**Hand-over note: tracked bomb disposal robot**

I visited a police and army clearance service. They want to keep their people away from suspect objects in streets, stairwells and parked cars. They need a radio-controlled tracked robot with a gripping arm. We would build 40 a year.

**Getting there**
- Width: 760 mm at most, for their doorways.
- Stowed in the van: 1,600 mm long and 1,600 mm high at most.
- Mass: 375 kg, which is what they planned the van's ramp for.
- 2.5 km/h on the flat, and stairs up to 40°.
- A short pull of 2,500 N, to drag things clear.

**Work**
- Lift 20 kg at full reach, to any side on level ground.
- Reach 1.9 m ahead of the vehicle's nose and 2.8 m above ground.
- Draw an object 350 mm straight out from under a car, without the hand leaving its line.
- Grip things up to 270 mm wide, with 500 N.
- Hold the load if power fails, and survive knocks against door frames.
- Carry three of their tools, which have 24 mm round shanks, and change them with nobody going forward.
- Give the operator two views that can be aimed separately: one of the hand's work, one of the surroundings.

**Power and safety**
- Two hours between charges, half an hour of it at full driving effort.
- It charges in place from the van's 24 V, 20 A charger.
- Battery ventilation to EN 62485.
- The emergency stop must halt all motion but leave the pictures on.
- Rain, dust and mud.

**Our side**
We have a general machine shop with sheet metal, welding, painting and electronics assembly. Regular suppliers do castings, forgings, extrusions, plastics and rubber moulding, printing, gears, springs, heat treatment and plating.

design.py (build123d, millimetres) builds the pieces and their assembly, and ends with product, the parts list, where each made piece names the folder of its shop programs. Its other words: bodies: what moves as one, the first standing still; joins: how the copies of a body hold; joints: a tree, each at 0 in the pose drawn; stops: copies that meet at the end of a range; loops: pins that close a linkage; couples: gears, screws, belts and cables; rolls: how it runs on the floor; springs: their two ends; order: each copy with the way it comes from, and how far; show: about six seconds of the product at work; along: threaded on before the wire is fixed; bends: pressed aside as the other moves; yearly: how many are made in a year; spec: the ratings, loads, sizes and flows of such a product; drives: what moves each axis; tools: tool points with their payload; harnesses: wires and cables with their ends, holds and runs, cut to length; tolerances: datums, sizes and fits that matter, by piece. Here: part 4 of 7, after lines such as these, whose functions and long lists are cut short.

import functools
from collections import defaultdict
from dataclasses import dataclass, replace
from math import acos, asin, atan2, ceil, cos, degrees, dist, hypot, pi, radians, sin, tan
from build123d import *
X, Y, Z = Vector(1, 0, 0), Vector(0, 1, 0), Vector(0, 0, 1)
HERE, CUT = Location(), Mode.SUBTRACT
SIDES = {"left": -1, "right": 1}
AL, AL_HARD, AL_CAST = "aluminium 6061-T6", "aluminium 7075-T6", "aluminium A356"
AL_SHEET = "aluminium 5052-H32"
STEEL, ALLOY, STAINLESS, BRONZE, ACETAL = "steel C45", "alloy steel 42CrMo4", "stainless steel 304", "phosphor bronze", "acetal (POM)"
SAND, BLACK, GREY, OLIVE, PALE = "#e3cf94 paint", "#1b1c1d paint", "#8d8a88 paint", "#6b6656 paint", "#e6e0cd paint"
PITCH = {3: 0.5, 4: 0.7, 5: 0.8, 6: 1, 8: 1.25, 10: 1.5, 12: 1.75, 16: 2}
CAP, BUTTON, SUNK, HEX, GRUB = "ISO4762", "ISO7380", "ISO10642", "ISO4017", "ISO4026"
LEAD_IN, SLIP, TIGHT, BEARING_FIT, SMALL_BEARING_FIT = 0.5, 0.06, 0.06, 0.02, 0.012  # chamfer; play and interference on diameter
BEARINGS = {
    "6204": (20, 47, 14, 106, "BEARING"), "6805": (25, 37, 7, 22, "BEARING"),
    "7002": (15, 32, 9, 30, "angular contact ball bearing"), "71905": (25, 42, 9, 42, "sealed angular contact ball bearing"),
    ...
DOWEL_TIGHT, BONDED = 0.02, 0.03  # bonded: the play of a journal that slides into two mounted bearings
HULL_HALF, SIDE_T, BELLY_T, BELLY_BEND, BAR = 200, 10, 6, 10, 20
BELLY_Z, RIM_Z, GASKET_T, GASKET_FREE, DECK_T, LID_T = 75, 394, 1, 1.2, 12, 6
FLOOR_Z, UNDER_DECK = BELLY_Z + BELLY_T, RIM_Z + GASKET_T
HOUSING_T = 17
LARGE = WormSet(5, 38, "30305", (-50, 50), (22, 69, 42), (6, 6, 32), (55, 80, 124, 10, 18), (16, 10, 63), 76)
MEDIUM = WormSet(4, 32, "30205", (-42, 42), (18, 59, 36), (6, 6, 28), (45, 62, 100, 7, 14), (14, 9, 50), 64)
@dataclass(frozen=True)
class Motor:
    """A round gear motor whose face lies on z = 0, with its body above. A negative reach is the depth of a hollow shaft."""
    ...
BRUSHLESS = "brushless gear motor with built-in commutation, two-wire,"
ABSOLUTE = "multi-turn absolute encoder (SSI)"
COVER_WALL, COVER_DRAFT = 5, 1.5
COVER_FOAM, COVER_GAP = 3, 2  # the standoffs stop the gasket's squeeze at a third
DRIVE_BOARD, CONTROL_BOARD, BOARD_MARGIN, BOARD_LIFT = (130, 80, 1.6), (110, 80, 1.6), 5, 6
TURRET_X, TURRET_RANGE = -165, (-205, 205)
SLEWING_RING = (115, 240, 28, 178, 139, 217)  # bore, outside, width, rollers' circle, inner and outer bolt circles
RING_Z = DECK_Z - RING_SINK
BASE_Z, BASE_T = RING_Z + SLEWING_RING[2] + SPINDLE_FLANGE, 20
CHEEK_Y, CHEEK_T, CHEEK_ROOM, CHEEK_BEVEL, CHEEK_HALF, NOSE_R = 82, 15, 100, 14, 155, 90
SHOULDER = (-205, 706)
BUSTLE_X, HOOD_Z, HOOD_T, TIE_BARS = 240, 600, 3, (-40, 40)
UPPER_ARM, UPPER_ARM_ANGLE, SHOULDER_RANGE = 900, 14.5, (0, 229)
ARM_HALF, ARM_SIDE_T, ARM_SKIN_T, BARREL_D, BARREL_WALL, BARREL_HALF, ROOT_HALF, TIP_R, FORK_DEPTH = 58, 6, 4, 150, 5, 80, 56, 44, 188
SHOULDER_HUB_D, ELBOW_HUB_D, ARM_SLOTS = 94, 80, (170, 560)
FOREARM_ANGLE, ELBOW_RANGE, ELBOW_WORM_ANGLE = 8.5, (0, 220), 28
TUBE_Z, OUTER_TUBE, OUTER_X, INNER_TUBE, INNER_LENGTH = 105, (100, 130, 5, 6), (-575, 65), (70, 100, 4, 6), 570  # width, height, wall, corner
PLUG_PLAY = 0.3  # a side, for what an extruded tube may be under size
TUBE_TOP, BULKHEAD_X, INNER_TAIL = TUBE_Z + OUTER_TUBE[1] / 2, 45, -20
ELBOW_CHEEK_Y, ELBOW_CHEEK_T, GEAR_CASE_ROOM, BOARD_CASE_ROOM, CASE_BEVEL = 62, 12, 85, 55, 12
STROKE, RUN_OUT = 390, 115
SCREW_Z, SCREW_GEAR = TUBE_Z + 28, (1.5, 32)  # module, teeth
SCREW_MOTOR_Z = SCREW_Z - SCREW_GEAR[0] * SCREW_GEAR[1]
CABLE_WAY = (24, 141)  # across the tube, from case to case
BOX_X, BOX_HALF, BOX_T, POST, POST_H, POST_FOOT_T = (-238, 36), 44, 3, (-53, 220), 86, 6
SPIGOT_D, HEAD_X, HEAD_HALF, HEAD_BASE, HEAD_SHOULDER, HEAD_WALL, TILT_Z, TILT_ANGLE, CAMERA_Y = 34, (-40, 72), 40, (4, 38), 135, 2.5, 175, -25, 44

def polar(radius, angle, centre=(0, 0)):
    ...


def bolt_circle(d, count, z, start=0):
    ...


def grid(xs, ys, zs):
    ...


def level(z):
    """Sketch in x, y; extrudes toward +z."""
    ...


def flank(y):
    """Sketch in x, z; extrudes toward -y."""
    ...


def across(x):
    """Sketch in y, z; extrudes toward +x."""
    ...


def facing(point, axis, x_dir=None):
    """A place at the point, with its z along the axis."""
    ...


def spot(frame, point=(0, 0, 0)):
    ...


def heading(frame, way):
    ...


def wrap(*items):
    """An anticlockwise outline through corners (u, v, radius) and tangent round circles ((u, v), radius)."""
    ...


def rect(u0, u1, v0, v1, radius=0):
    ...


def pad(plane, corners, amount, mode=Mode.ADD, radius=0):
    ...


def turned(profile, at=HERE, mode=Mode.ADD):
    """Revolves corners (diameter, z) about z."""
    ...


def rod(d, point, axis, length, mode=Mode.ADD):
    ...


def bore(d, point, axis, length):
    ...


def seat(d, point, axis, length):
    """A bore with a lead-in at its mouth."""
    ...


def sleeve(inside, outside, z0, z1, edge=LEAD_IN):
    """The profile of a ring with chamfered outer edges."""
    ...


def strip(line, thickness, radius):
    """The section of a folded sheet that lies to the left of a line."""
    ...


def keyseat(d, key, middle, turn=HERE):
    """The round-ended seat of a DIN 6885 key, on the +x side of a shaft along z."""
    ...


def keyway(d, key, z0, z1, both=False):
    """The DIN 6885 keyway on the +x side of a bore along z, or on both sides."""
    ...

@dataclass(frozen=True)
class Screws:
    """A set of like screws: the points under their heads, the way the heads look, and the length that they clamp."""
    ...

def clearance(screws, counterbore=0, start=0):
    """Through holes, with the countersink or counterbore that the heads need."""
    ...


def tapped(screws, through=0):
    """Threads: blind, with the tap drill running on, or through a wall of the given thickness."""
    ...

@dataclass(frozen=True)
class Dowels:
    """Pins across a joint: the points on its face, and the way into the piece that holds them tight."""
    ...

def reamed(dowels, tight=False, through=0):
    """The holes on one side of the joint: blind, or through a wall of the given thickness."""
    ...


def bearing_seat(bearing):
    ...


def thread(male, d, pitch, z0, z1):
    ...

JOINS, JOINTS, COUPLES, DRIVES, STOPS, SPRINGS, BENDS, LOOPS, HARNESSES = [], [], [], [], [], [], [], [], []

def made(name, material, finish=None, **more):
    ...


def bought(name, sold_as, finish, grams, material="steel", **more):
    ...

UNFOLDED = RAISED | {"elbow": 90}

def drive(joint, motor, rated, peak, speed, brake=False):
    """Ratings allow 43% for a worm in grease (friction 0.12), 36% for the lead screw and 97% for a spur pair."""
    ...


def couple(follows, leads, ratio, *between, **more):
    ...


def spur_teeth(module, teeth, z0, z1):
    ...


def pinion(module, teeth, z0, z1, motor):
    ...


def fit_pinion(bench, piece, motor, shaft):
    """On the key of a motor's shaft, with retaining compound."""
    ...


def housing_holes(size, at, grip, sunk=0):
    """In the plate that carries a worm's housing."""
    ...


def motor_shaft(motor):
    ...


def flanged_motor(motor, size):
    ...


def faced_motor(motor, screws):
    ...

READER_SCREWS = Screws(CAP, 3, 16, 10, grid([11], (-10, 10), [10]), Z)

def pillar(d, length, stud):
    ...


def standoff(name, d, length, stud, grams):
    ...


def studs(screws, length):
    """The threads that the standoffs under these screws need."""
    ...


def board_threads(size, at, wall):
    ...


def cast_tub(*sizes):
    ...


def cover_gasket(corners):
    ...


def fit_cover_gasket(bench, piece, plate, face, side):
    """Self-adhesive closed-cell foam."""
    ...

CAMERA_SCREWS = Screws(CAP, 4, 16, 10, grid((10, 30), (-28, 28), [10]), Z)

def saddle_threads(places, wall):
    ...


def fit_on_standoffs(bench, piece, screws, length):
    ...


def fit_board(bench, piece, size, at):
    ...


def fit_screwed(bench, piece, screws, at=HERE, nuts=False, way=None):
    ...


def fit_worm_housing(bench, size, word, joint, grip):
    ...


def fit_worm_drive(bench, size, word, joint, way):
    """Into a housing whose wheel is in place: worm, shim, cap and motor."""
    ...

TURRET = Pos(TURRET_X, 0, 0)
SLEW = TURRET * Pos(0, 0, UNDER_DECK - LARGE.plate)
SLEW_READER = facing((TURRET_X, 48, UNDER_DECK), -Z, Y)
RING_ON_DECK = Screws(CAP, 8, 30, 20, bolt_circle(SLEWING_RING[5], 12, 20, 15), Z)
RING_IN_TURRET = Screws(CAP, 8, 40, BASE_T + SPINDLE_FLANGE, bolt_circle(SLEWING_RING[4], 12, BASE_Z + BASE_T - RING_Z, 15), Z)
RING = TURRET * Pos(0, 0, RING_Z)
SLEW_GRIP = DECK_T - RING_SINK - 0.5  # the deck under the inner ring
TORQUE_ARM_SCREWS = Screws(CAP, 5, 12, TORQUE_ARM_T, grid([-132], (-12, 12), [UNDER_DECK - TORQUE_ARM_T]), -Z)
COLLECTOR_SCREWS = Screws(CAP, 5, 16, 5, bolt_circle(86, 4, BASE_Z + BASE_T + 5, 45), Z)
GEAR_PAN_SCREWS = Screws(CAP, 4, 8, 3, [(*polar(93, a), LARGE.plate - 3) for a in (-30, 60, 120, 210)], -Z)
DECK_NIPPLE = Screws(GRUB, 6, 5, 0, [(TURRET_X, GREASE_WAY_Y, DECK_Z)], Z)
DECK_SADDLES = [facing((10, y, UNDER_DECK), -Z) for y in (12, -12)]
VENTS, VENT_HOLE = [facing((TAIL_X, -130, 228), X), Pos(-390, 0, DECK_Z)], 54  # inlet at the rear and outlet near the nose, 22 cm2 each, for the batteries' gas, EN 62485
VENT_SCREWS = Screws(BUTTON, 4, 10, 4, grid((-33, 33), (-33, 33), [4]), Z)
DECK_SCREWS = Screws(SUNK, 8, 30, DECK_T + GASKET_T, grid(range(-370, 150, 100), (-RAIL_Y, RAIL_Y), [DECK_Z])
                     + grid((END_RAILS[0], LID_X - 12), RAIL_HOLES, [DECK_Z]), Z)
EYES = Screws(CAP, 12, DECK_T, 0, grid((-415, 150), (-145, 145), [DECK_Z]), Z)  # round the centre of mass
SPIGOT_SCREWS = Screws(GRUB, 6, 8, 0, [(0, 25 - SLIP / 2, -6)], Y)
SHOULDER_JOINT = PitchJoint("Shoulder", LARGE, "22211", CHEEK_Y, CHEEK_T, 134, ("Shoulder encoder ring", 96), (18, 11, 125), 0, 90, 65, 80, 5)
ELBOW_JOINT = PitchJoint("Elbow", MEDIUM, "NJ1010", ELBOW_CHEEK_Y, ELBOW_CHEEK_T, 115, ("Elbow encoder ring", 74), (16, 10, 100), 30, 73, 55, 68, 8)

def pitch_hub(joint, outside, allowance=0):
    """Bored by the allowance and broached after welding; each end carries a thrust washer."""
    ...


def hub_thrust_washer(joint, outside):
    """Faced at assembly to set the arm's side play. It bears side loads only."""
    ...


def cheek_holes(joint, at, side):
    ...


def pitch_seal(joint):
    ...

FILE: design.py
@bought("Elbow seal", "shaft seal 55 x 68 x 8, NBR", "black rubber", 16, "rubber NBR")
def make_elbow_seal():
    return pitch_seal(ELBOW_JOINT)


def fit_pitch_housing(bench, joint, side):
    return fit_screwed(bench, joint.word + " housing", joint.screws, joint.on_cheek(side), way=Y * side)


def fit_pitch_shaft(bench, joint, arm_angle, housings, word):
    """The shaft through the upper arm's hub; then seals, bearings, encoder and clutch from the outside."""
    size, width, name = joint.size, BEARINGS[joint.bearing][2], joint.word.lower()
    arm = bench.on(Rot(0, -arm_angle, 0) * facing((0, -joint.middle, 0), Y), "upper arm")
    group = arm.aside()
    shaft = group.put(joint.word + " shaft")
    group.keys(joint.seat, joint.key, joint.middle)
    arm.fit(group, name + " shaft", Z, 340)
    for side, housing in zip(SIDES.values(), housings):
        cheek = bench.on(joint.on_cheek(side))
        cheek.put(joint.word + " seal", Pos(0, 0, 0.25 - joint.plate_t), travel=130, press=housing)
        cheek.bearing(joint.bearing, Pos(0, 0, HOUSING_T - width), Z, ["upper arm", shaft], [bench.body, housing], 130)
    cheek.put(joint.ring[0], Pos(0, 0, HOUSING_T), body="upper arm")
    cheek.shaft_nut(joint.nut, Pos(0, 0, HOUSING_T + 10), body="upper arm")
    fit_screwed(cheek, "Encoder reader", READER_SCREWS, Pos(joint.ring[1] / 2, 0, HOUSING_T))
    fit_clutch(arm, size, word)


def fit_clutch(bench, size, word):
    bench.keys(*size.hub_keys)
    bench.put(word + " clutch hub", way=-Z, travel=100)


def fit_wheel_on_clutch(bench, size, word):
    wheel = bench.put(word + " worm wheel", way=-Z, travel=80)
    bench.put(word + " clutch nut", way=-Z)
    if size.width:
        bench.shaft_nut(size.clutch[0] - 5, facing((0, 0, size.hub[0]), -Z))
    return wheel


# ---------------------------------------------------------------- turret

SHOULDER_AT = Pos(SHOULDER[0], 0, SHOULDER[1])
SHOULDER_WHEEL = facing((0, -SHOULDER_JOINT.middle, 0), Y, -Z)
CHEEK_OUT = CHEEK_Y + CHEEK_T
CHEEK_TOP = [(CHEEK_HALF, 670, 20), (95, 760, 20), (-55, 796, 150), (SHOULDER, NOSE_R)]
CHEEK_LINE = wrap((-CHEEK_HALF, BASE_Z - 1, 20), (CHEEK_HALF, BASE_Z - 1, 20), *CHEEK_TOP, (-CHEEK_HALF, SHOULDER[1] - NOSE_R, 5))
CHEEK_TUB = (CHEEK_OUT + COVER_GAP, CHEEK_LINE, CHEEK_ROOM - COVER_GAP, CHEEK_BEVEL)
HOOD_LINE = [(BUSTLE_X - 1, BASE_Z + BASE_T), (BUSTLE_X - 1, HOOD_Z - 16), (BUSTLE_X - 40, HOOD_Z), (1 - CHEEK_HALF, HOOD_Z), (1 - CHEEK_HALF, BASE_Z + BASE_T)]
CHEEK_SCREWS = Screws(SUNK, 8, 30, CHEEK_T, grid((-135, -85, -35, 35, 95, 200), [CHEEK_OUT], [BASE_Z + BASE_T / 2]), Y)
CHEEK_DOWELS = Dowels(8, 24, grid((-110, 150), [CHEEK_Y], [BASE_Z + BASE_T / 2]), -Y)  # they line up the shoulder's two bearings
TIE_Z = HOOD_Z - HOOD_T - BAR / 2
TIE_SCREWS = replace(CHEEK_SCREWS, points=grid(TIE_BARS, [CHEEK_OUT], [TIE_Z]))
HOOD_SCREWS = Screws(BUTTON, 5, 12, HOOD_T, grid(TIE_BARS, (-45, 45), [HOOD_Z]), Z)
CHEEK_COVER_SCREWS = Screws(BUTTON, 6, 16, COVER_WALL, [(x, CHEEK_OUT + CHEEK_ROOM + COVER_WALL, z) for x, z in ((-112, 470), (122, 470), (122, 655), (-40, 748))], Y)
FRONT_CAMERA = facing((-190, -CHEEK_OUT, 578), -Y, -X)
TRANSMITTER, TRANSMITTER_SIZE, TRANSMITTER_DRUM = Pos(128, 5, HOOD_Z), (124, 96), ((44, 74), 65)  # its foot; its drum's middle and radius
TRANSMITTER_SCREWS = Screws(CAP, 5, 12, HOOD_T, grid((-48, 48), (-36, 36), [-HOOD_T]), -Z)
VIDEO_AERIAL = Pos(CHEEK_HALF + 16, -CHEEK_OUT, 520)
VIDEO_AERIAL_SCREWS = Screws(SUNK, 5, 25, CHEEK_T, grid([0], [CHEEK_T], (-22, 22)), Y)
CHEEK_CABLE_HOLE = (90, 560)
GUARD_LINE, GUARD_BENDS = [(-24, 819), (160, 802), (294, 738), (294, 632), (188, 632)], (330, 70, 56)
GUARD_Y, GUARD_D, GUARD_WALL, GUARD_ARC = -79, 36, 3, (100, 260)
CHEEK_SLOPE = degrees(atan2(CHEEK_TOP[2][1] - CHEEK_TOP[1][1], CHEEK_TOP[1][0] - CHEEK_TOP[2][0]))
GUARD_POST = Pos(CHEEK_TOP[2][0], -CHEEK_Y - CHEEK_T / 2, CHEEK_TOP[2][1]) * Rot(0, CHEEK_SLOPE, 0) * Pos(50, 0, 0)  # on the cheek's upper edge
GUARD_POST_SCREW = Screws(CAP, 5, 30, 21, [(0, 0, 21)], Z)
GUARD_SCREWS = Screws(BUTTON, 5, 12, 4, grid((200, 220), [-CHEEK_OUT - 4], [HOOD_Z - 28]), -Y)
CHEEK_BOARD = facing((0, CHEEK_OUT + BOARD_LIFT, 650), Y)
CHEEK_SADDLES = {-1: [facing((-45, -CHEEK_Y, 622), Y), facing((0, -CHEEK_OUT, 600), -Y), facing((0, -CHEEK_Y, 545), Y)], 1: [facing((-110, CHEEK_OUT, 625), Y)]}


@made("Turret base", AL, SAND)
def make_turret_base():
    with BuildPart() as base:
        pad(level(BASE_Z), rect(-CHEEK_HALF, BUSTLE_X, -CHEEK_Y, CHEEK_Y), BASE_T)
        seat(70, (0, 0, BASE_Z + BASE_T), -Z, BASE_T)
        clearance(RING_IN_TURRET.at(Pos(0, 0, RING_Z)))
        tapped(COLLECTOR_SCREWS)
        for x in (-138, 220):  # drains
            bore(10, (x, 0, BASE_Z), Z, BASE_T)
        for side in SIDES.values():
            reamed(CHEEK_DOWELS.sided(side), tight=True)
            tapped(CHEEK_SCREWS.sided(side))
    return base.part


def cheek_plate(side):
    lug = [(-236, 615, 5), (-236, 538, 10), (-CHEEK_HALF, 538, 8)] if side < 0 else [(-CHEEK_HALF, SHOULDER[1] - NOSE_R, 8)]
    with BuildPart() as plate:
        pad(flank(CHEEK_OUT if side > 0 else -CHEEK_Y), wrap((-CHEEK_HALF, BASE_Z - 1, 5), (BUSTLE_X, BASE_Z - 1, 5), (BUSTLE_X, HOOD_Z - 15, 8), (BUSTLE_X - 40, HOOD_Z + 1, 8),
                                                             (CHEEK_HALF, HOOD_Z + 1, 8), *CHEEK_TOP, *lug), CHEEK_T)
        cheek_holes(SHOULDER_JOINT, SHOULDER_AT, side)
        bore(32, (CHEEK_CABLE_HOLE[0], side * CHEEK_Y, CHEEK_CABLE_HOLE[1]), Y * side, CHEEK_T)
        clearance(CHEEK_SCREWS.sided(side))
        clearance(TIE_SCREWS.sided(side))
        reamed(CHEEK_DOWELS.sided(side), through=CHEEK_T)
        tapped(studs(CHEEK_COVER_SCREWS, CHEEK_ROOM).sided(side), CHEEK_T)
        saddle_threads(CHEEK_SADDLES[side], CHEEK_T)
        if side > 0:
            board_threads(DRIVE_BOARD, CHEEK_BOARD, CHEEK_T)
        else:
            housing_holes(LARGE, SHOULDER_AT * SHOULDER_WHEEL, CHEEK_T)
            tapped(CAMERA_SCREWS.at(FRONT_CAMERA))
            clearance(VIDEO_AERIAL_SCREWS.at(VIDEO_AERIAL))
            bore(12, VIDEO_AERIAL.position, Y, CHEEK_T)
            tapped(GUARD_POST_SCREW.at(GUARD_POST))
            tapped(GUARD_SCREWS, CHEEK_T)
    return plate.part


@made("Left cheek", AL, SAND)
def make_left_cheek():
    return cheek_plate(-1)


@made("Right cheek", AL, SAND)
def make_right_cheek():
    return cheek_plate(1)


def cheek_cover(side):
    with BuildPart() as cover:
        cast_tub(*CHEEK_TUB)
        clearance(CHEEK_COVER_SCREWS.sided(-1))
        if side < 0:  # notch for the front camera's lead
            pad(flank(-CHEEK_OUT), rect(-CHEEK_HALF - 5, 10 - CHEEK_HALF, 572, 584), 8, CUT)
        else:
            mirror(about=Plane.XZ, mode=Mode.REPLACE)
    return cover.part


@made("Left cheek cover", AL_CAST, SAND)
def make_left_cheek_cover():
    return cheek_cover(-1)


@made("Right cheek cover", AL_CAST, SAND)
def make_right_cheek_cover():
    return cheek_cover(1)

@made("Cheek gasket", "foam", "black foam")
def make_cheek_gasket():
    return cover_gasket(CHEEK_LINE)


@standoff("Cheek standoff", 6, CHEEK_ROOM, 10, 66)
def make_cheek_standoff():
    return pillar(6, CHEEK_ROOM, 10)


@made("Tie bar", AL, "aluminium")
def make_tie_bar():
    own = Pos(-TIE_BARS[0], 0, -TIE_Z)
    with BuildPart() as bar:
        Box(BAR, 2 * CHEEK_Y, BAR)
        for side in SIDES.values():
            tapped(TIE_SCREWS.at(own).sided(side))
        tapped(HOOD_SCREWS.at(own), BAR)
    return bar.part


@made("Turret hood", AL_SHEET, SAND)
def make_turret_hood():
    with BuildPart() as hood:
        pad(flank(CHEEK_Y - 0.5), strip(HOOD_LINE, HOOD_T, 4), 2 * CHEEK_Y - 1)
        pad(level(HOOD_Z), rect(-135, -22, -CHEEK_Y - 10, -58, 8), -HOOD_T, CUT)  # the arm's hose comes up here
        bore(24, TRANSMITTER.position, -Z, HOOD_T)
        clearance(HOOD_SCREWS)
        clearance(TRANSMITTER_SCREWS.at(TRANSMITTER))
    return hood.part


@bought("Video transmitter", "sealed video transmitter 12 V 10 W in a round cast case, with lead and SMA socket", "black paint", 1300, "aluminium",
        threads=TRANSMITTER_SCREWS.threads())
def make_video_transmitter():
    x, y, ((middle, height), r) = TRANSMITTER_SIZE[0] / 2, TRANSMITTER_SIZE[1] / 2, TRANSMITTER_DRUM
    with BuildPart() as case:
        turned([(0, -y), (2 * r, -y, 34), (2 * r, y, 34), (0, y)], facing((middle, 0, height), Y))
        pad(flank(y - 5), [(-x, 0), (x, 0), (x, height), (middle - 20, height + 16, 30), (-x, 22, 12)], 2 * y - 10)
        tapped(TRANSMITTER_SCREWS)
    return case.part


@made("Hose guard", "PA12", "black plastic")
def make_hose_guard():
    (x, z), (ahead_x, ahead_z) = GUARD_LINE[:2]
    way = Vector(ahead_x - x, 0, ahead_z - z).normalized()
    outside, inside, (first, last) = GUARD_D / 2, GUARD_D / 2 - GUARD_WALL, GUARD_ARC
    with BuildPart() as guard:  # a half-round shield: the shoulder's hose lies along its open side, and draws away from it as the arm rises
        rod(14, GUARD_POST.position, heading(GUARD_POST, Z), GUARD_D - GUARD_WALL)
        bore(GUARD_D - GUARD_WALL, (x, GUARD_Y, z), way, 60)
        with BuildLine(flank(GUARD_Y)) as path:
            FilletPolyline(*GUARD_LINE, radius=GUARD_BENDS)
        with BuildSketch(Plane((x, GUARD_Y, z), Y, way)):
            with BuildLine():
                for r in (inside, outside):
                    CenterArc((0, 0), r, first, last - first)
                for angle in GUARD_ARC:
                    Line(polar(inside, angle), polar(outside, angle))
            make_face()
        sweep(path=path.wire())
        clearance(GUARD_POST_SCREW.at(GUARD_POST), GUARD_D)
        back, top = GUARD_LINE[-1][0] + 2, GUARD_LINE[-1][1] + 7
        pad(flank(-CHEEK_OUT), rect(back, back + 40, HOOD_Z - 40, top, 5), GUARD_SCREWS.grip)
        pad(flank(GUARD_Y - inside - 0.5), rect(back, back + 40, HOOD_Z + 6, top, 5), GUARD_WALL)
        clearance(GUARD_SCREWS)
    return guard.part


@bought("Video aerial", "rod aerial 2.3 GHz, 330 long, on a wall bracket, with coaxial lead", SAND, 210, "plastic", threads=VIDEO_AERIAL_SCREWS.threads())
def make_video_aerial():
    with BuildPart() as aerial:
        pad(across(-12), [(0, -30), (0, 30), (-16, 30), (-24, 12), (-68, 12), (-68, -12), (-24, -12), (-16, -30)], 24)
        turned([(0, 0), (22, 0), (22, 70), (17, 74), (17, 335, 5), (0, 335)], Pos(0, -55, 0))
        tapped(VIDEO_AERIAL_SCREWS)
    return aerial.part


SHOULDER_MOTOR = Motor(74, 90, LARGE.stub[0], -41, LARGE.key)
SHOULDER_MOTOR_NAME = "angular planetary gear motor 24 V 450 W, 75 to 1, 40 rpm, 92 N m, hollow shaft 22, with spring-applied brake and encoder"
SHOULDER_MOTOR_TAIL = (-190, 0, 112)


@bought("Shoulder motor", SHOULDER_MOTOR_NAME, "black paint", 6800)
def make_shoulder_motor():
    x, _, z = SHOULDER_MOTOR_TAIL
    with BuildPart() as motor:
        flanged_motor(SHOULDER_MOTOR, LARGE)
        turned(sleeve(0, 68, 80, z + 36, 6))
        turned([(0, 0), (48, 0), (48, 40), (80, 44), (80, -x - 40), (74, -x - 40), (74, -x), (0, -x)], facing((0, 0, z), -X))
    return motor.part


@bought("Shoulder motor shaft", SHOULDER_MOTOR_NAME, "bright steel", 100)
def make_shoulder_motor_shaft():
    return motor_shaft(SHOULDER_MOTOR)


# ---------------------------------------------------------------- upper arm

UPPER = TURRET * SHOULDER_AT * Rot(0, -UPPER_ARM_ANGLE, 0)
TAPER = degrees(atan2(ROOT_HALF - TIP_R, UPPER_ARM))
SKIN = Pos(0, 0, ROOT_HALF - 1) * Rot(0, TAPER, 0)
SKIN_X = (round(((BARREL_D / 2) ** 2 - (ROOT_HALF - 2 - ARM_SKIN_T) ** 2) ** 0.5, 1), UPPER_ARM - FORK_DEPTH)
ARM_IN = ARM_HALF - ARM_SIDE_T
BARREL_SADDLES = [Rot(0, UPPER_ARM_ANGLE, 0) * Pos(0, 70 * side, BARREL_D / 2) for side in SIDES.values()]
ARM_SADDLES = [facing((x, ARM_HALF, z), Y, X - Z * 0.6) for x, z in ((98, 36), (655, 0))]


@made("Arm side", AL, SAND)
def make_arm_side():
    face = ARM_SIDE_T / 2
    with BuildPart() as plate:
        pad(flank(face), wrap((0, ROOT_HALF), (0, -ROOT_HALF), ((UPPER_ARM, 0), TIP_R)), ARM_SIDE_T)
        bore(BARREL_D, (0, face, 0), -Y, ARM_SIDE_T)
        bore(ELBOW_HUB_D + 0.2, (UPPER_ARM, face, 0), -Y, ARM_SIDE_T)
    return plate.part


@made("Slotted arm side", AL, SAND)
def make_slotted_arm_side():
    with BuildPart() as plate:
        add(make_arm_side())
        for x in ARM_SLOTS:  # the harness runs inside the arm between these
            pad(flank(ARM_SIDE_T / 2), rect(x - 36, x + 36, -9, 9, 9), ARM_SIDE_T, CUT)
        saddle_threads([Pos(0, ARM_SIDE_T / 2 - ARM_HALF, 0) * at for at in ARM_SADDLES], ARM_SIDE_T)
    return plate.part


@made("Arm skin", AL, SAND)
def make_arm_skin():
    with BuildPart() as plate:
        pad(level(-ARM_SKIN_T), rect(*SKIN_X, -ARM_IN, ARM_IN), ARM_SKIN_T)
    return plate.part


@made("Arm end wall", AL, SAND)
def make_arm_end_wall():
    half = round(ROOT_HALF - 1 - ARM_SKIN_T - SKIN_X[1] * tan(radians(TAPER)), 1)
    with BuildPart() as plate:
        pad(across(SKIN_X[1] - 2 * ARM_SKIN_T), rect(-ARM_IN, ARM_IN, -half, half), ARM_SKIN_T)
    return plate.part


@made("Shoulder barrel", AL, SAND)
def make_shoulder_barrel():
    with BuildPart() as barrel:
        turned(rect(BARREL_D - 2 * BARREL_WALL, BARREL_D, -BARREL_HALF, BARREL_HALF))
        saddle_threads([facing((0, 0, 0), Y).inverse() * at for at in BARREL_SADDLES], BARREL_WALL + 1)
    return barrel.part


@made("Barrel disc", AL, SAND)
def make_barrel_disc():
    with BuildPart() as disc:
        turned(rect(SHOULDER_HUB_D + 0.2, BARREL_D - 2 * BARREL_WALL - 0.2, -4, 4))
        bore(8, (56, 0, -4), Z, 8)  # vent
    return disc.part


@made("Shoulder hub", AL, SAND)
def make_shoulder_hub():
    return pitch_hub(SHOULDER_JOINT, SHOULDER_HUB_D)


@made("Elbow hub", AL, SAND)
def make_elbow_hub():
    return pitch_hub(ELBOW_JOINT, ELBOW_HUB_D)


@made("Shoulder thrust washer", ACETAL, "black plastic")
def make_shoulder_thrust_washer():
    return hub_thrust_washer(SHOULDER_JOINT, SHOULDER_HUB_D)


@made("Elbow thrust washer", ACETAL, "black plastic")
def make_elbow_thrust_washer():
    return hub_thrust_washer(ELBOW_JOINT, ELBOW_HUB_D)


# ---------------------------------------------------------------- forearm

FOREARM = UPPER * Pos(UPPER_ARM, 0, 0) * Rot(0, UPPER_ARM_ANGLE - FOREARM_ANGLE, 0)
ELBOW_WHEEL = Rot(0, -ELBOW_WORM_ANGLE, 0) * facing((0, -ELBOW_JOINT.middle, 0), Y)
ELBOW_OUT, TUBE_HALF = ELBOW_CHEEK_Y + ELBOW_CHEEK_T, OUTER_TUBE[0] / 2
GEAR_CASE_LINE = wrap((-168, 2, 20), ((0, 0), 74), (92, -40, 40), (150, 12, 30), (194, 160, 20), (142, 228, 20), (-168, 72, 20))
BOARD_CASE_LINE = wrap((-168, 2, 20), ((0, 0), 66), (66, 168, 20), (-168, 168, 20))
GEAR_TUB = (ELBOW_OUT + COVER_GAP, GEAR_CASE_LINE, GEAR_CASE_ROOM - COVER_GAP, CASE_BEVEL)
BOARD_TUB = (ELBOW_OUT + COVER_GAP, BOARD_CASE_LINE, BOARD_CASE_ROOM - COVER_GAP, CASE_BEVEL)
ELBOW_CHEEK_SCREWS = Screws(SUNK, 10, 25, ELBOW_CHEEK_T, grid((-99, -50, -1, 48), [ELBOW_OUT], [124]), Y).at(Rot(0, -ELBOW_WORM_ANGLE, 0))
ELBOW_CHEEK_DOWELS = Dowels(8, 20, grid((-74.5, 23.5), [ELBOW_CHEEK_Y], [122]), -Y).at(Rot(0, -ELBOW_WORM_ANGLE, 0))
GEAR_CASE_SCREWS = Screws(BUTTON, 6, 16, COVER_WALL, [(x, -ELBOW_OUT - GEAR_CASE_ROOM - COVER_WALL, z) for x, z in ((-138, 24), (82, -14), (146, 100))], -Y)
BOARD_CASE_SCREWS = Screws(BUTTON, 6, 16, COVER_WALL, [(x, ELBOW_OUT + BOARD_CASE_ROOM + COVER_WALL, z) for x, z in ((-140, 22), (42, 70), (0, 146))], Y)
# The gear case sweeps the upper arm's side here, so the fairlead stands on the case
FAIRLEAD, FAIRLEAD_SIZE = facing((-46, -ELBOW_OUT - GEAR_CASE_ROOM - COVER_WALL, -20), -Y) * Rot(0, 0, -16), (96, 34, 32)
FAIRLEAD_SCREWS = Screws(CAP, 5, 12, 7, grid((-24, 24), [0], [7]), Z)
CASE_SEALS = [Pos(x, ELBOW_OUT + COVER_FOAM + 8, z) for x, z in ((63, 118), (-165, 132))]
BOX_SEAL, BOX_SEAL_WAYS = Pos(-80, -BOX_HALF - BOX_T / 2, TUBE_TOP + COVER_FOAM + 5), (-4, 4)
CASE_BOARD = facing((-86, ELBOW_OUT + BOARD_LIFT, 112), Y)
BOX_BOARD = Pos(-160, 0, TUBE_TOP + BOARD_LIFT)
TERMINATOR, TERMINATOR_SIZE = Pos(-228.5, 18, TUBE_TOP), (5, 16, 6)  # ends the CAN bus at its last board
ROOF = Pos(POST[0], 0, POST[1]) * Rot(0, FOREARM_ANGLE, 0)
ROOF_Z = [POST[1] + (POST[0] - x) * tan(radians(FOREARM_ANGLE)) for x in BOX_X]
BOX_SCREWS = Screws(BUTTON, 5, 8, BOX_T, grid((BOX_X[0] - 19, BOX_X[1] + 19), (-14, 14), [TUBE_TOP + BOX_T]), Z)
BULKHEAD_SCREWS = [Screws(SUNK, 6, 16, OUTER_TUBE[2], grid([BULKHEAD_X + 10], (-30, 30), [TUBE_Z + s * OUTER_TUBE[1] / 2]), Z * s) for s in (-1, 1)]
TAIL_SCREWS = Screws(CAP, 5, 30, 20, grid([OUTER_X[1] + 20], (-38, 38), (TUBE_Z - 36, TUBE_Z + 36)), X)
SCREW_MOTOR_AT = facing((BULKHEAD_X, 0, SCREW_MOTOR_Z), -X, Z)
SCREW_MOTOR_SCREWS = Screws(CAP, 5, 20, 14, bolt_circle(38, 4, -14, 45), -Z)
MOUTH_SCREWS = Screws(BUTTON, 4, 14, OUTER_TUBE[2], grid([OUTER_X[0] + 20], [TUBE_HALF], (TUBE_Z - 35, TUBE_Z + 35)), Y)
SLIDE = Pos(INNER_TAIL - RUN_OUT, 0, TUBE_Z)  # the inner tube's tail
GUIDE_SCREWS = Screws(CAP, 4, 8, 4, grid([-11], [INNER_TUBE[0] / 2 + 4], (-30, 0, 30)), Y)
NUT_SCREWS = Screws(CAP, 6, 20, 8, grid([-8], (-22, 22), [SCREW_Z - TUBE_Z]), -X)
ELBOW_SADDLE = facing((82, ELBOW_OUT, 72), Y, -Z)
TUBE_SADDLES = [Pos(-330, 20, TUBE_TOP), Pos(-480, -10, TUBE_TOP), facing((-520, TUBE_HALF, 155), Y)]
POST_D, SOCKET_D, SOCKET_H = SPIGOT_D + 12, 64, 28
POST_CLAMP = Screws(GRUB, 8, (SOCKET_D - POST_D) / 2, 0, [(SOCKET_D / 2, 0, POST_FOOT_T + 16)], X)
SOCKET = ROOF * Rot(0, 0, -20)
SHELF_Z, SHELF_X, SHELF_T = 125, (-350, -195), 3
TOOL_CLAMPS, TOOL_CLAMP_T, TOOL_RING = [Pos(x, 0, 0) for x in (-305, -215)], 15, ((-100, 30), 26, 44)  # the ring's middle, bore and outside
TOOL_CLAMP_SCREWS = Screws(CAP, 5, 16, 8 + SHELF_T, grid([0], [-TUBE_HALF - SHELF_T - 8], (64, 104)), -Y)
TOOL_CLAMP_BOLT = Screws(CAP, 5, 20, 12, [(0, TOOL_RING[0][0] - 27, TOOL_RING[0][1] - 11)], -Z)
SIGHT_SCREWS = replace(TOOL_CLAMP_SCREWS, points=[spot(at, p) for at in TOOL_CLAMPS for p in TOOL_CLAMP_SCREWS.points])
RANGEFINDER, RANGEFINDER_SIZE, SIGHT = Pos(-275, -92, SHELF_Z), (124, 72, 44), Pos(-285, -120, SHELF_Z - SHELF_T)
RANGEFINDER_SCREWS = Screws(CAP, 5, 12, SHELF_T, grid((-48, 48), [10], [-SHELF_T]), -Z)
SIGHT_CAMERA_SCREWS = Screws(BUTTON, 5, 12, SHELF_T, grid((-25, 25), [-19], [SHELF_T]), Z)
SHADE_Z, SHADE_T = RANGEFINDER_SIZE[2] + 10, 2
SHADE_SCREWS = Screws(BUTTON, 5, 12, SHADE_T, grid((-36, 36), [0], [SHADE_Z + SHADE_T]), Z)


def tube_section(size, less=0, z=0):
    y, height = size[0] / 2 - less, size[1] / 2 - less
    return rect(-y, y, z - height, z + height, max(size[3] - less, 0.5))


@made("Outer tube", AL, SAND)
def make_outer_tube():
    wall, length = OUTER_TUBE[2], OUTER_X[1] - OUTER_X[0]
    with BuildPart() as tube:
        pad(across(OUTER_X[0]), tube_section(OUTER_TUBE, 0, TUBE_Z), length)
        pad(across(OUTER_X[0]), tube_section(OUTER_TUBE, wall, TUBE_Z), length, CUT)
        for side in SIDES.values():
            bore(18, (CABLE_WAY[0], side * TUBE_HALF, CABLE_WAY[1]), Y * -side, wall)
            clearance(replace(ELBOW_CHEEK_SCREWS, grip=ELBOW_OUT - TUBE_HALF + wall).sided(side))
            clearance(MOUTH_SCREWS.sided(side))
            bore(25, (CABLE_WAY[0] - 8, side * 26, TUBE_TOP), -Z, wall)
        for screws in BULKHEAD_SCREWS:
            clearance(screws)
        tapped(BOX_SCREWS, wall)
        tapped(SIGHT_SCREWS, wall)
        saddle_threads(TUBE_SADDLES, wall)
        board_threads(DRIVE_BOARD, BOX_BOARD, wall)
    return tube.part


@made("Cheek pad", AL, SAND)
def make_cheek_pad():
    thick = ELBOW_CHEEK_Y - TUBE_HALF
    own = Pos(0, thick / 2 - ELBOW_CHEEK_Y, 0)
    with BuildPart() as plate:
        pad(flank(thick / 2), [(-162, 48), (-110, 48), (-10, 84), (56, 140), (56, 162), (0, 162), (-162, 76)], thick, radius=6)
        bore(18, (CABLE_WAY[0], thick / 2, CABLE_WAY[1]), -Y, thick)
        tapped(ELBOW_CHEEK_SCREWS.at(own), thick)
        reamed(ELBOW_CHEEK_DOWELS.at(own), True, thick)
    return plate.part


def elbow_cheek(side, corners, cover_screws, room):
    pad(flank(ELBOW_OUT if side > 0 else -ELBOW_CHEEK_Y), corners, ELBOW_CHEEK_T)
    cheek_holes(ELBOW_JOINT, HERE, side)
    bore(18, (CABLE_WAY[0], side * ELBOW_CHEEK_Y, CABLE_WAY[1]), Y * side, ELBOW_CHEEK_T)
    clearance(ELBOW_CHEEK_SCREWS.sided(side))
    reamed(ELBOW_CHEEK_DOWELS.sided(side), through=ELBOW_CHEEK_T)
    tapped(studs(cover_screws, room), ELBOW_CHEEK_T)


@made("Gear cheek", AL, SAND)
def make_gear_cheek():
    with BuildPart() as plate:
        elbow_cheek(-1, GEAR_CASE_LINE, GEAR_CASE_SCREWS, GEAR_CASE_ROOM)
        housing_holes(MEDIUM, ELBOW_WHEEL, ELBOW_CHEEK_T)
    return plate.part


@made("Board cheek", AL, SAND)
def make_board_cheek():
    with BuildPart() as plate:
        pad(flank(ELBOW_OUT), [(60, 20), (92, 40, 8), (92, 90, 8), (60, 110)], ELBOW_CHEEK_T)  # lug for the elbow loop's tie
        elbow_cheek(1, BOARD_CASE_LINE, BOARD_CASE_SCREWS, BOARD_CASE_ROOM)
        board_threads(DRIVE_BOARD, CASE_BOARD, ELBOW_CHEEK_T)
        saddle_threads([ELBOW_SADDLE], ELBOW_CHEEK_T)
    return plate.part


@made("Gear case", AL_CAST, SAND)
def make_gear_case():
    with BuildPart() as cover:
        cast_tub(*GEAR_TUB)
        clearance(GEAR_CASE_SCREWS)
        tapped(FAIRLEAD_SCREWS.at(FAIRLEAD), COVER_WALL)
    return cover.part


@made("Board case", AL_CAST, SAND)
def make_board_case():
    with BuildPart() as cover:
        cast_tub(*BOARD_TUB)
        for x, y, z in (at.position for at in CASE_SEALS):  # notches for the harnesses' seals
            pad(flank(-ELBOW_OUT), rect(x - 8, x + 8, z - 9, z + 9), y + 8 - ELBOW_OUT, CUT)
        mirror(about=Plane.XZ, mode=Mode.REPLACE)
        clearance(BOARD_CASE_SCREWS)
    return cover.part


@bought("Case cable seal", "slit cable entry grommet 18 x 16, for a bundle of 9 to 13", "black rubber", 2, "rubber")
def make_case_cable_seal():
    with BuildPart() as seal:
        Box(8, 16, 18)
        bore(10, (-4, 0, 0), X, 8)  # its lips spread round a thicker bundle
    return seal.part


@made("Gear cheek gasket", "foam", "black foam")
def make_gear_cheek_gasket():
    return cover_gasket(GEAR_CASE_LINE)


@made("Board cheek gasket", "foam", "black foam")
def make_board_cheek_gasket():
    return cover_gasket(BOARD_CASE_LINE)


@standoff("Gear case standoff", 6, GEAR_CASE_ROOM, 10, 54)
def make_gear_case_standoff():
    return pillar(6, GEAR_CASE_ROOM, 10)


@standoff("Board case standoff", 6, BOARD_CASE_ROOM, 10, 36)
def make_board_case_standoff():
    return pillar(6, BOARD_CASE_ROOM, 10)


ELBOW_MOTOR = Motor(75, 158, MEDIUM.stub[0], -35, MEDIUM.key)
ELBOW_MOTOR_NAME = f"{BRUSHLESS} 24 V 340 W, cycloidal 59 to 1, 50 rpm, 54 N m, hollow shaft 18, with spring-applied brake and encoder"


@bought("Elbow motor", ELBOW_MOTOR_NAME, "black paint", 2900)
def make_elbow_motor():
    with BuildPart() as motor:
        flanged_motor(ELBOW_MOTOR, MEDIUM)
    return motor.part


@bought("Elbow motor shaft", ELBOW_MOTOR_NAME, "bright steel", 70)
def make_elbow_motor_shaft():
    return motor_shaft(ELBOW_MOTOR)


@made("Box roof", AL_SHEET, SAND)
def make_box_roof():
    (front, back), foot = BOX_X, TUBE_TOP + BOX_T
    with BuildPart() as roof:
        pad(flank(BOX_HALF), strip([(back + 28, foot), (back, foot), (back, ROOF_Z[1]), (front, ROOF_Z[0], 26), (front, foot), (front - 28, foot)], BOX_T, 4), 2 * BOX_HALF)
        bore(30, spot(ROOF, (0, 0, BOX_T)), heading(ROOF, -Z), 3 * BOX_T)
        clearance(BOX_SCREWS)
    return roof.part


@made("Box side", AL_SHEET, SAND)
def make_box_side():
    front, back = BOX_X
    with BuildPart() as side:
        pad(flank(BOX_T / 2), [(front, TUBE_TOP + COVER_GAP), (back, TUBE_TOP + COVER_GAP), (back, ROOF_Z[1], 4 + BOX_T), (front, ROOF_Z[0], 26 + BOX_T)], BOX_T)
    return side.part


@made("Notched box side", AL_SHEET, SAND)
def make_notched_box_side():
    x, _, z = BOX_SEAL.position
    with BuildPart() as side:
        add(make_box_side())
        pad(flank(BOX_T / 2), rect(x - 9, x + 9, TUBE_TOP, z + 5), BOX_T, CUT)
    return side.part


@made("Box gasket", "foam", "black foam")
def make_box_gasket():
    front, back = BOX_X
    with BuildPart() as gasket:
        pad(level(TUBE_TOP), rect(front + 1, back - 1, -BOX_HALF - BOX_T, BOX_HALF + BOX_T, 1), COVER_FOAM)
        pad(level(TUBE_TOP), rect(front + 6, back - 6, 3 - BOX_HALF, BOX_HALF - 3, 2), COVER_FOAM, CUT)
    return gasket.part


@bought("Bus terminator", "CAN bus terminator 120 ohm 0.5 W, potted, self-adhesive, with leads", "black plastic", 1.5, "plastic")
def make_bus_terminator():
    length, width, height = TERMINATOR_SIZE
    with BuildPart() as terminator:
        pad(level(0), rect(-length / 2, length / 2, -width / 2, width / 2, 1), height)
    return terminator.part


@bought("Box cable seal", "slit cable entry grommet 18 x 10, for two leads of 2 to 3", "black rubber", 1, "rubber")
def make_box_cable_seal():
    with BuildPart() as seal:
        Box(18, 6, 10)
        for x in BOX_SEAL_WAYS:
            bore(2.3, (x, -3, 0), Y, 6)
    return seal.part


@made("Post foot", AL_SHEET, SAND)
def make_post_foot():
    half = BOX_HALF - 3
    with BuildPart() as foot:  # carries a knock on the head to the box's sides
        pad(level(0), rect(-half, half, -half, half, 10), POST_FOOT_T)
        bore(30, (0, 0, 0), Z, POST_FOOT_T)
    return foot.part


@made("Post socket", AL, BLACK)
def make_post_socket():
    with BuildPart() as socket:
        turned(sleeve(POST_D, SOCKET_D, POST_FOOT_T, POST_FOOT_T + SOCKET_H, 1.5))
        tapped(POST_CLAMP, 12)
    return socket.part


@bought("Clamp handle", "cylindrical clamping handle 28 x 68 with an M8 stud", "black plastic", 60, "PA66", threads=thread(True, 8, PITCH[8], 0, -POST_CLAMP.length))
def make_clamp_handle():
    tip = -POST_CLAMP.length - SLIP / 2
    with BuildPart() as handle:
        turned([(0, tip), (6, tip), (8, tip + 1), (8, 12), (20, 12), (28, 24), (28, 80, 6), (0, 80)])
    return handle.part


@made("Camera post", AL, BLACK)
def make_camera_post():
    with BuildPart() as post:
        turned(rect(SPIGOT_D, POST_D - SLIP, POST_FOOT_T - POST_H, 0))
        for side in SIDES.values():
            tapped(SPIGOT_SCREWS.sided(side), 12)
    return post.part


@made("Fairlead", ACETAL, "#24222a plastic")
def make_fairlead():
    length, width, height = FAIRLEAD_SIZE
    with BuildPart() as block:  # a tool's firing line passes the elbow through its eye
        pad(flank(width / 2), [(-length / 2, 0), (length / 2, 0), (length / 2, 12, 6), (length / 2 - 18, height, 18), (18 - length / 2, height, 18), (-length / 2, 12, 6)], width)
        bore(16, (0, width / 2, height / 2), -Y, width)
        clearance(FAIRLEAD_SCREWS, height)
    return block.part


@made("Sight bracket", AL_SHEET, BLACK)
def make_sight_bracket():
    with BuildPart() as bracket:
        pad(across(SHELF_X[0]), strip([(-TUBE_HALF, 48), (-TUBE_HALF, SHELF_Z), (-150, SHELF_Z)], SHELF_T, 4), SHELF_X[1] - SHELF_X[0])
        for screws in (SIGHT_SCREWS, RANGEFINDER_SCREWS.at(RANGEFINDER), SIGHT_CAMERA_SCREWS.at(SIGHT)):
            clearance(screws)
    return bracket.part


@made("Tool clamp", AL, BLACK)
def make_tool_clamp():
    ((y, z), inside, outside), wall, side = TOOL_RING, -TUBE_HALF - SHELF_T, across(-TOOL_CLAMP_T / 2)
    foot, ear = TOOL_CLAMP_SCREWS.points[0][1], TOOL_CLAMP_BOLT.points[0][1] - 7
    with BuildPart() as clamp:  # the pair takes a tool's barrel, in line with the sight
        pad(side, [(wall, 44), (wall, 114), (foot, 114, 3), (foot, z + 22, 4), (y, z + 22), (y + 14, z)], TOOL_CLAMP_T)
        rod(outside, (-TOOL_CLAMP_T / 2, y, z), X, TOOL_CLAMP_T)
        pad(side, rect(ear, y, z - 11, z + 11, 2), TOOL_CLAMP_T)
        bore(inside, (-TOOL_CLAMP_T / 2, y, z), X, TOOL_CLAMP_T)
        pad(side, rect(ear, y, z - 1, z + 1), TOOL_CLAMP_T, CUT)
        clearance(TOOL_CLAMP_SCREWS)
        clearance(TOOL_CLAMP_BOLT)
        tapped(TOOL_CLAMP_BOLT, 10)
    return clamp.part


@made("Sight shade", AL_SHEET, "#55565a paint")
def make_sight_shade():
    length, half = RANGEFINDER_SIZE[0], RANGEFINDER_SIZE[1] / 2
    with BuildPart() as shade:  # keeps sun and rain off the rangefinder's windows
        pad(across(-length / 2 - 48), strip([(-half - 6, SHADE_Z - 11), (-half + 6, SHADE_Z), (half - 6, SHADE_Z), (half + 6, SHADE_Z - 11)], SHADE_T, 4), length + 44)
        clearance(SHADE_SCREWS)
    return shade.part


@bought("Rangefinder", "sealed laser rangefinder and pointer 5 V, with lead", "#202233 paint", 700, "aluminium", threads=RANGEFINDER_SCREWS.threads() + SHADE_SCREWS.threads())
def make_rangefinder():
    x, y, z = RANGEFINDER_SIZE[0] / 2, RANGEFINDER_SIZE[1] / 2, RANGEFINDER_SIZE[2]
    with BuildPart() as case:
        pad(across(-x), [(-y, 0, 5), (y, 0, 5), (y, z, 18), (-y, z, 18)], 2 * x)
        pad(level(z), rect(-46, 46, -10, 10, 10), SHADE_Z - z)
        for v in (-16, 16):
            turned([(0, 0), (28, 0), (28, 18), (23, 18), (23, 12), (0, 12)], facing((-x, v, 22), -X))
        for u in (-30, 30):  # adjusting knobs
            turned(sleeve(0, 18, 0, 7, 1.5), facing((u, -y, 17), -Y))
        turned(sleeve(0, 24, 0, 12, 2), facing((x, -14, 20), X))  # desiccant plug
        turned([(0, 0), (16, 0), (16, 12), (10, 16), (0, 16)], facing((x, 15, 24), X))  # gland
        tapped(RANGEFINDER_SCREWS)
        tapped(SHADE_SCREWS)
    return case.part


@bought("Sight camera", "sealed aiming camera 12 V, 56 x 140, with lead", "#77788a paint", 520, "aluminium", threads=SIGHT_CAMERA_SCREWS.threads())
def make_sight_camera():
    with BuildPart() as camera:
        turned([(0, -62), (42, -62), (46, -70), (52, -70), (52, -52), (46, -50), (46, 22), (56, 24), (56, 54), (48, 58), (22, 58), (22, 66), (14, 70), (0, 70)], facing((0, 0, -34), X))
        for x in (-25, 25):
            pad(level(-16), rect(x - 7, x + 7, -26, 8, 3), 16)
        tapped(SIGHT_CAMERA_SCREWS)
    return camera.part


# ---------------------------------------------------------------- telescope


@made("Inner tube", AL, "#8f8c90 anodised aluminium")
def make_inner_tube():
    with BuildPart() as tube:
        pad(across(-INNER_LENGTH), tube_section(INNER_TUBE), INNER_LENGTH)
        pad(across(-INNER_LENGTH), tube_section(INNER_TUBE, INNER_TUBE[2]), INNER_LENGTH, CUT)
        for side in SIDES.values():
            tapped(GUIDE_SCREWS.sided(side), INNER_TUBE[2])
            clearance(WRIST_SCREWS.at(WRIST).sided(side))
    return tube.part


@made("Mouth guide", ACETAL, "#9a6b3c plastic")
def make_mouth_guide():
    with BuildPart() as guide:  # both guides are milled to suit each batch of tube
        pad(across(OUTER_X[0] - 8), tube_section(OUTER_TUBE, 0, TUBE_Z), 8)
        pad(across(OUTER_X[0]), [(y, z, 3) for y, z, _ in tube_section(OUTER_TUBE, OUTER_TUBE[2] + PLUG_PLAY, TUBE_Z)], 32)
        pad(across(OUTER_X[0] - 8), tube_section(INNER_TUBE, -0.2, TUBE_Z), 40, CUT)
        for side in SIDES.values():
            tapped(MOUTH_SCREWS.sided(side), 11)
    return guide.part


@made("Tail guide", ACETAL, "white plastic")
def make_tail_guide():
    with BuildPart() as guide:
        pad(across(-20), [(y, z, 3) for y, z, _ in tube_section(OUTER_TUBE, OUTER_TUBE[2] + 0.2)], 35)
        pad(across(-20), tube_section(INNER_TUBE), 20, CUT)
        bore(54, (0, 0, SCREW_MOTOR_Z - TUBE_Z), X, 15)
        seat(30, (0, 0, SCREW_Z - TUBE_Z), X, 15)
        tapped(NUT_SCREWS, 15)
        for side in SIDES.values():
            clearance(GUIDE_SCREWS.sided(side), 6)
    return guide.part


@made("Bulkhead", AL, "aluminium")
def make_bulkhead():
    outside, width = bearing_seat("7002"), BEARINGS["7002"][2]
    thick = OUTER_X[1] - BULKHEAD_X
    with BuildPart() as plate:
        pad(across(BULKHEAD_X), [(y, z, 3) for y, z, _ in tube_section(OUTER_TUBE, OUTER_TUBE[2] + PLUG_PLAY, TUBE_Z)], thick)
        seat(outside, (BULKHEAD_X, 0, SCREW_Z), X, width)
        seat(outside, (OUTER_X[1], 0, SCREW_Z), -X, width)
        bore(26, (BULKHEAD_X, 0, SCREW_Z), X, thick)
        bore(16, (BULKHEAD_X, 0, SCREW_MOTOR_Z), X, thick)
        clearance(SCREW_MOTOR_SCREWS.at(SCREW_MOTOR_AT), 6)
        for screws in (*BULKHEAD_SCREWS, TAIL_SCREWS):
            tapped(screws)
        for x, y, _ in BOX_SCREWS.points[2:]:  # room for the screws' tips
            turned([(0, 0), (6, 0), (6, 3), (0, 3 + 3 * tan(radians(20)))], facing((x, y, TUBE_TOP - OUTER_TUBE[2]), -Z), CUT)
    return plate.part


@made("Tail cover", AL, SAND)
def make_tail_cover():
    with BuildPart() as cover:
        pad(across(OUTER_X[1]), tube_section(OUTER_TUBE, 0, TUBE_Z), 27)
        pad(across(OUTER_X[1]), rect(-29, 29, SCREW_MOTOR_Z - 29, SCREW_Z + 29, 29), 24, CUT)
        clearance(TAIL_SCREWS, 7)
    return cover.part


SCREW_KEY = ((5, 5, 10), OUTER_X[1] + 8)
SCREW_END = INNER_TAIL - STROKE - NUT_SCREWS.grip  # a washer here stops the nut while all its thread still bears
SCREW_STOP = Screws(SUNK, 6, 20, 6, [(0, 0, SCREW_END - 6)], -Z)
LEAD_SCREW_NAME = "rolled trapezoidal lead screw Tr20x4 with flanged bronze nut and machined ends"


@bought("Lead screw", LEAD_SCREW_NAME, "bright steel", 1100, threads=thread(True, 12, PITCH[12], OUTER_X[1] + 14.5, OUTER_X[1] + 22) + SCREW_STOP.threads())
def make_lead_screw():
    with BuildPart() as screw:
        turned([(0, SCREW_END), (20, SCREW_END), (20, BULKHEAD_X), (15 - BONDED, BULKHEAD_X), (15 - BONDED, OUTER_X[1] + 14.5),
                (12, OUTER_X[1] + 14.5), (12, OUTER_X[1] + 22), (0, OUTER_X[1] + 22)])
        keyseat(15, *SCREW_KEY)
        tapped(SCREW_STOP)
    return screw.part


@bought("Lead nut", LEAD_SCREW_NAME, "bronze", 150, "bronze")
def make_lead_nut():
    z = SCREW_Z - TUBE_Z
    with BuildPart() as nut:
        pad(across(-8), rect(-29, 29, z - 16, z + 16, 6), 8)
        rod(30 - SLIP, (0, 0, z), X, 26)
        bore(20.1, (-8, 0, z), X, 34)
        clearance(NUT_SCREWS)
    return nut.part


@made("Screw gear", STEEL, "bright steel")
def make_screw_gear():
    with BuildPart() as gear:
        spur_teeth(*SCREW_GEAR, 1, 15)
        rod(19, (0, 0, 0), Z, 1)
        seat(15, (0, 0, 15), -Z, 15)
        keyway(15, SCREW_KEY[0], 0, 15)
    return gear.part


@made("Screw pinion", STEEL, "bright steel")
def make_screw_pinion():
    return pinion(*SCREW_GEAR, 0, 14, TELESCOPE_MOTOR)


TELESCOPE_MOTOR = Motor(50, 190, 12, 35, (4, 4, 12))
TELESCOPE_MOTOR_NAME = f"planetary gear motor 24 V 200 W, 5 to 1, 600 rpm, 3 N m, with spring-applied brake and {ABSOLUTE}"


@bought("Telescope motor", TELESCOPE_MOTOR_NAME, "black paint", 1800, threads=SCREW_MOTOR_SCREWS.threads())
def make_telescope_motor():
    return faced_motor(TELESCOPE_MOTOR, SCREW_MOTOR_SCREWS)


@bought("Telescope motor shaft", TELESCOPE_MOTOR_NAME, "bright steel", 55)
def make_telescope_motor_shaft():
    return motor_shaft(TELESCOPE_MOTOR)

def fit_deck(bench):
    """With the slewing drive under it and the turret's base on top."""
    deck = bench.aside()
    deck.put("Deck")
    deck.put("Angled grease nipple", Pos(*DECK_NIPPLE.points[0]), Z, 20)
    slew, turret = deck.on(SLEW, "turret"), deck.on(TURRET, "turret")
    fit_worm_housing(deck.on(SLEW), LARGE, "Large", "turret", SLEW_GRIP)
    deck.step([deck.copy("Slewing outer ring", RING), deck.copy("Slewing inner ring", RING, "turret")])
    deck.screw(RING_ON_DECK.at(RING))
    spindle = slew.put("Turret spindle", travel=150)
    table = turret.put("Turret base")
    deck.on(RING, "turret").screw(RING_IN_TURRET)
    for side in SIDES.values():
        turret.dowels(CHEEK_DOWELS.sided(side), table)
    slew.put("Large encoder ring", Pos(0, 0, LARGE.plate - 11), -Z, 100, glue=spindle)  # retaining compound
    fit_screwed(deck, "Encoder reader", READER_SCREWS, SLEW_READER)
    fit_clutch(slew, LARGE, "Large")
    wheel = fit_wheel_on_clutch(slew, LARGE, "Large")
    shaft, motor = fit_worm_drive(deck.on(SLEW), LARGE, "Large", "turret", X)
    couple("turret worm", "turret", -LARGE.teeth, shaft, wheel)
    turret.step([turret.copy("Collector housing"), turret.copy("Collector stem", body="hull")], Z, 190)
    turret.screw(COLLECTOR_SCREWS)
    fit_screwed(deck, "Gear pan", GEAR_PAN_SCREWS, SLEW, way=[Z * -100])
    fit_screwed(deck, "Torque arm", TORQUE_ARM_SCREWS, TURRET)
    fit_screwed(deck, "Breather", VENT_SCREWS, VENTS[1])
    slew.joint("turret", "hull", "turret", (0, 0, LARGE.plate + DECK_T + SLEWING_RING[2] / 2), Z, TURRET_RANGE, after=UNFOLDED)
    drive("turret", motor, 425, 500, 15, True)
    base = stick_base(deck, "Deck-1", facing((-60, 100, UNDER_DECK), -Z))
    saddles = fit_saddles(deck, DECK_SADDLES)
    bench.put("Deck gasket")
    bench.fit(deck, "deck", Z, 120)
    bench.screw(DECK_SCREWS)
    bench.step([bench.copy("Lifting eye", Pos(*p)) for p in EYES.points], Z, 20)
    return base, saddles


def fit_turret(turret):
    housings, saddles = [], []
    for word, side in SIDES.items():
        cheek = turret.aside()
        fit_cover_gasket(cheek, "Cheek gasket", cheek.put(f"{word.title()} cheek"), CHEEK_OUT, side)
        housings.append(fit_pitch_housing(cheek.on(SHOULDER_AT), SHOULDER_JOINT, side))
        saddles.append(fit_saddles(cheek, CHEEK_SADDLES[side]))
        if side < 0:
            for x in TIE_BARS:
                cheek.put("Tie bar", Pos(x, 0, TIE_Z), Y)
            cheek.screw(TIE_SCREWS.sided(side))
            fit_worm_housing(cheek.on(SHOULDER_AT * SHOULDER_WHEEL), LARGE, "Large", "shoulder", CHEEK_T)
            fit_screwed(cheek, "Fixed camera", CAMERA_SCREWS, FRONT_CAMERA)
            fit_screwed(cheek, "Video aerial", VIDEO_AERIAL_SCREWS, VIDEO_AERIAL, way=-Y)
        else:
            fit_board(cheek, "Drive board", DRIVE_BOARD, CHEEK_BOARD)
        turret.fit(cheek, f"{word} cheek", Y * side, 200)
        turret.screw(CHEEK_SCREWS.sided(side))
    turret.screw(TIE_SCREWS)
    return housings, saddles


def hood_with_transmitter(turret):
    hood = turret.aside()
    hood.put("Turret hood")
    fit_screwed(hood, "Video transmitter", TRANSMITTER_SCREWS, TRANSMITTER, way=Z)
    return hood


def fit_upper_arm(bench, housings):
    """TIG welded round its two hubs."""
    arm = bench.aside(UPPER, "upper arm")
    hub = arm.put("Shoulder hub", facing((0, 0, 0), Y))
    discs = [arm.put("Barrel disc", facing((0, side * (BARREL_HALF - 20), 0), Y), Y * side, weld=hub) for side in SIDES.values()]
    barrel = arm.put("Shoulder barrel", facing((0, 0, 0), Y), Y, 170, weld=discs)
    sides = [arm.put(piece, Pos(0, side * (ARM_HALF - ARM_SIDE_T / 2), 0), X, weld=barrel) for piece, side in (("Arm side", -1), ("Slotted arm side", 1))]
    arm.put("Elbow hub", facing((UPPER_ARM, 0, 0), Y), Y, 130, weld=sides)
    arm.put("Arm end wall", travel=100, weld=sides)
    for turn, way in ((0, Z), (180, -Z)):
        arm.put("Arm skin", Rot(turn, 0, 0) * SKIN, way, weld=sides + [barrel])
    saddles = fit_saddles(arm, BARREL_SADDLES + ARM_SADDLES)
    for joint, x in ((SHOULDER_JOINT, 0), (ELBOW_JOINT, UPPER_ARM)):
        for side in SIDES.values():
            arm.put(joint.word + " thrust washer", facing((x, side * joint.hub_half, 0), Y * side), Y * side, 10)
    bench.fit(arm, "upper arm", Z, 200)
    shoulder = bench.on(TURRET * SHOULDER_AT, "turret")
    fit_pitch_shaft(shoulder, SHOULDER_JOINT, UPPER_ARM_ANGLE, housings, "Large")
    wheel = fit_wheel_on_clutch(shoulder.on(SHOULDER_WHEEL, "upper arm"), LARGE, "Large")
    worm_copy, motor = fit_worm_drive(shoulder.on(SHOULDER_WHEEL), LARGE, "Large", "shoulder", -X)
    couple("shoulder worm", "shoulder", LARGE.teeth, worm_copy, wheel)
    for side in SIDES.values():
        fit_on_standoffs(bench.on(TURRET, "turret"), "Cheek standoff", CHEEK_COVER_SCREWS.sided(side), CHEEK_ROOM)
    shoulder.joint("shoulder", "turret", "upper arm", axis=-Y, travel=SHOULDER_RANGE)
    drive("shoulder", motor, 1180, 1400, 8, True)
    return saddles


def fit_telescope(forearm):
    slide = forearm.aside(SLIDE, "inner tube")
    slide.put("Tail guide")
    nut = fit_screwed(slide, "Lead nut", NUT_SCREWS)
    slide.put("Inner tube", way=-X)
    for side in SIDES.values():
        slide.screw(GUIDE_SCREWS.sided(side))
    forearm.fit(slide, "inner tube", -X, 400)
    forearm.put("Mouth guide", way=-X, travel=270)
    for side in SIDES.values():
        forearm.screw(MOUTH_SCREWS.sided(side))

    group, axis, mesh = forearm.aside(), facing((0, 0, SCREW_Z), X, Z), 180 / SCREW_GEAR[1]
    bulkhead, spindle = group.put("Bulkhead"), group.on(axis, "lead screw")
    rings = [spindle.bearing("7002", Pos(0, 0, x), way, ["lead screw"], ["forearm", bulkhead])[0] for x, way in ((BULKHEAD_X, -Z), (OUTER_X[1] - BEARINGS["7002"][2], Z))]
    motor = group.motor("Telescope motor", "screw pinion", SCREW_MOTOR_AT, turn=mesh)
    group.screw(SCREW_MOTOR_SCREWS.at(SCREW_MOTOR_AT))
    screw = spindle.put("Lead screw", way=-Z, travel=220, glue=rings)  # retaining compound
    spindle.key(15, *SCREW_KEY)
    gear = spindle.put("Screw gear", Pos(0, 0, OUTER_X[1]))
    spindle.standard("Thin nut M12", "ISO4035 M12", Pos(0, 0, OUTER_X[1] + 15), glue=screw)  # thread-locking compound
    driver = fit_pinion(group.on(SCREW_MOTOR_AT * Rot(0, 0, mesh), "screw pinion"), "Screw pinion", TELESCOPE_MOTOR, motor[1])
    forearm.fit(group, "screw drive", X, 520)
    for screws in BULKHEAD_SCREWS:
        forearm.screw(screws)
    fit_screwed(forearm, "Tail cover", TAIL_SCREWS)
    tip = forearm.on(axis, "lead screw")  # through the inner tube's open end
    STOPS.append({"joint": "telescope", "at": STROKE - RUN_OUT, "between": [nut, tip.put("Shaft end washer", facing(SCREW_STOP.points[0], -Z), -Z, 330)]})
    tip.screw(SCREW_STOP)
    forearm.joint("telescope", "forearm", "inner tube", (OUTER_X[0], 0, TUBE_Z), -X, (-RUN_OUT, STROKE - RUN_OUT), "slide")
    forearm.joint("lead screw", "forearm", "lead screw", (BULKHEAD_X, 0, SCREW_Z), X)
    forearm.joint("screw pinion", "forearm", "screw pinion", (BULKHEAD_X, 0, SCREW_MOTOR_Z), X)
    couple("lead screw", "telescope", 360 / 4, screw, nut, unit=True)
    couple("screw pinion", "lead screw", -1, driver, gear)
    drive("telescope", motor, 1500, 2000, 40, True)
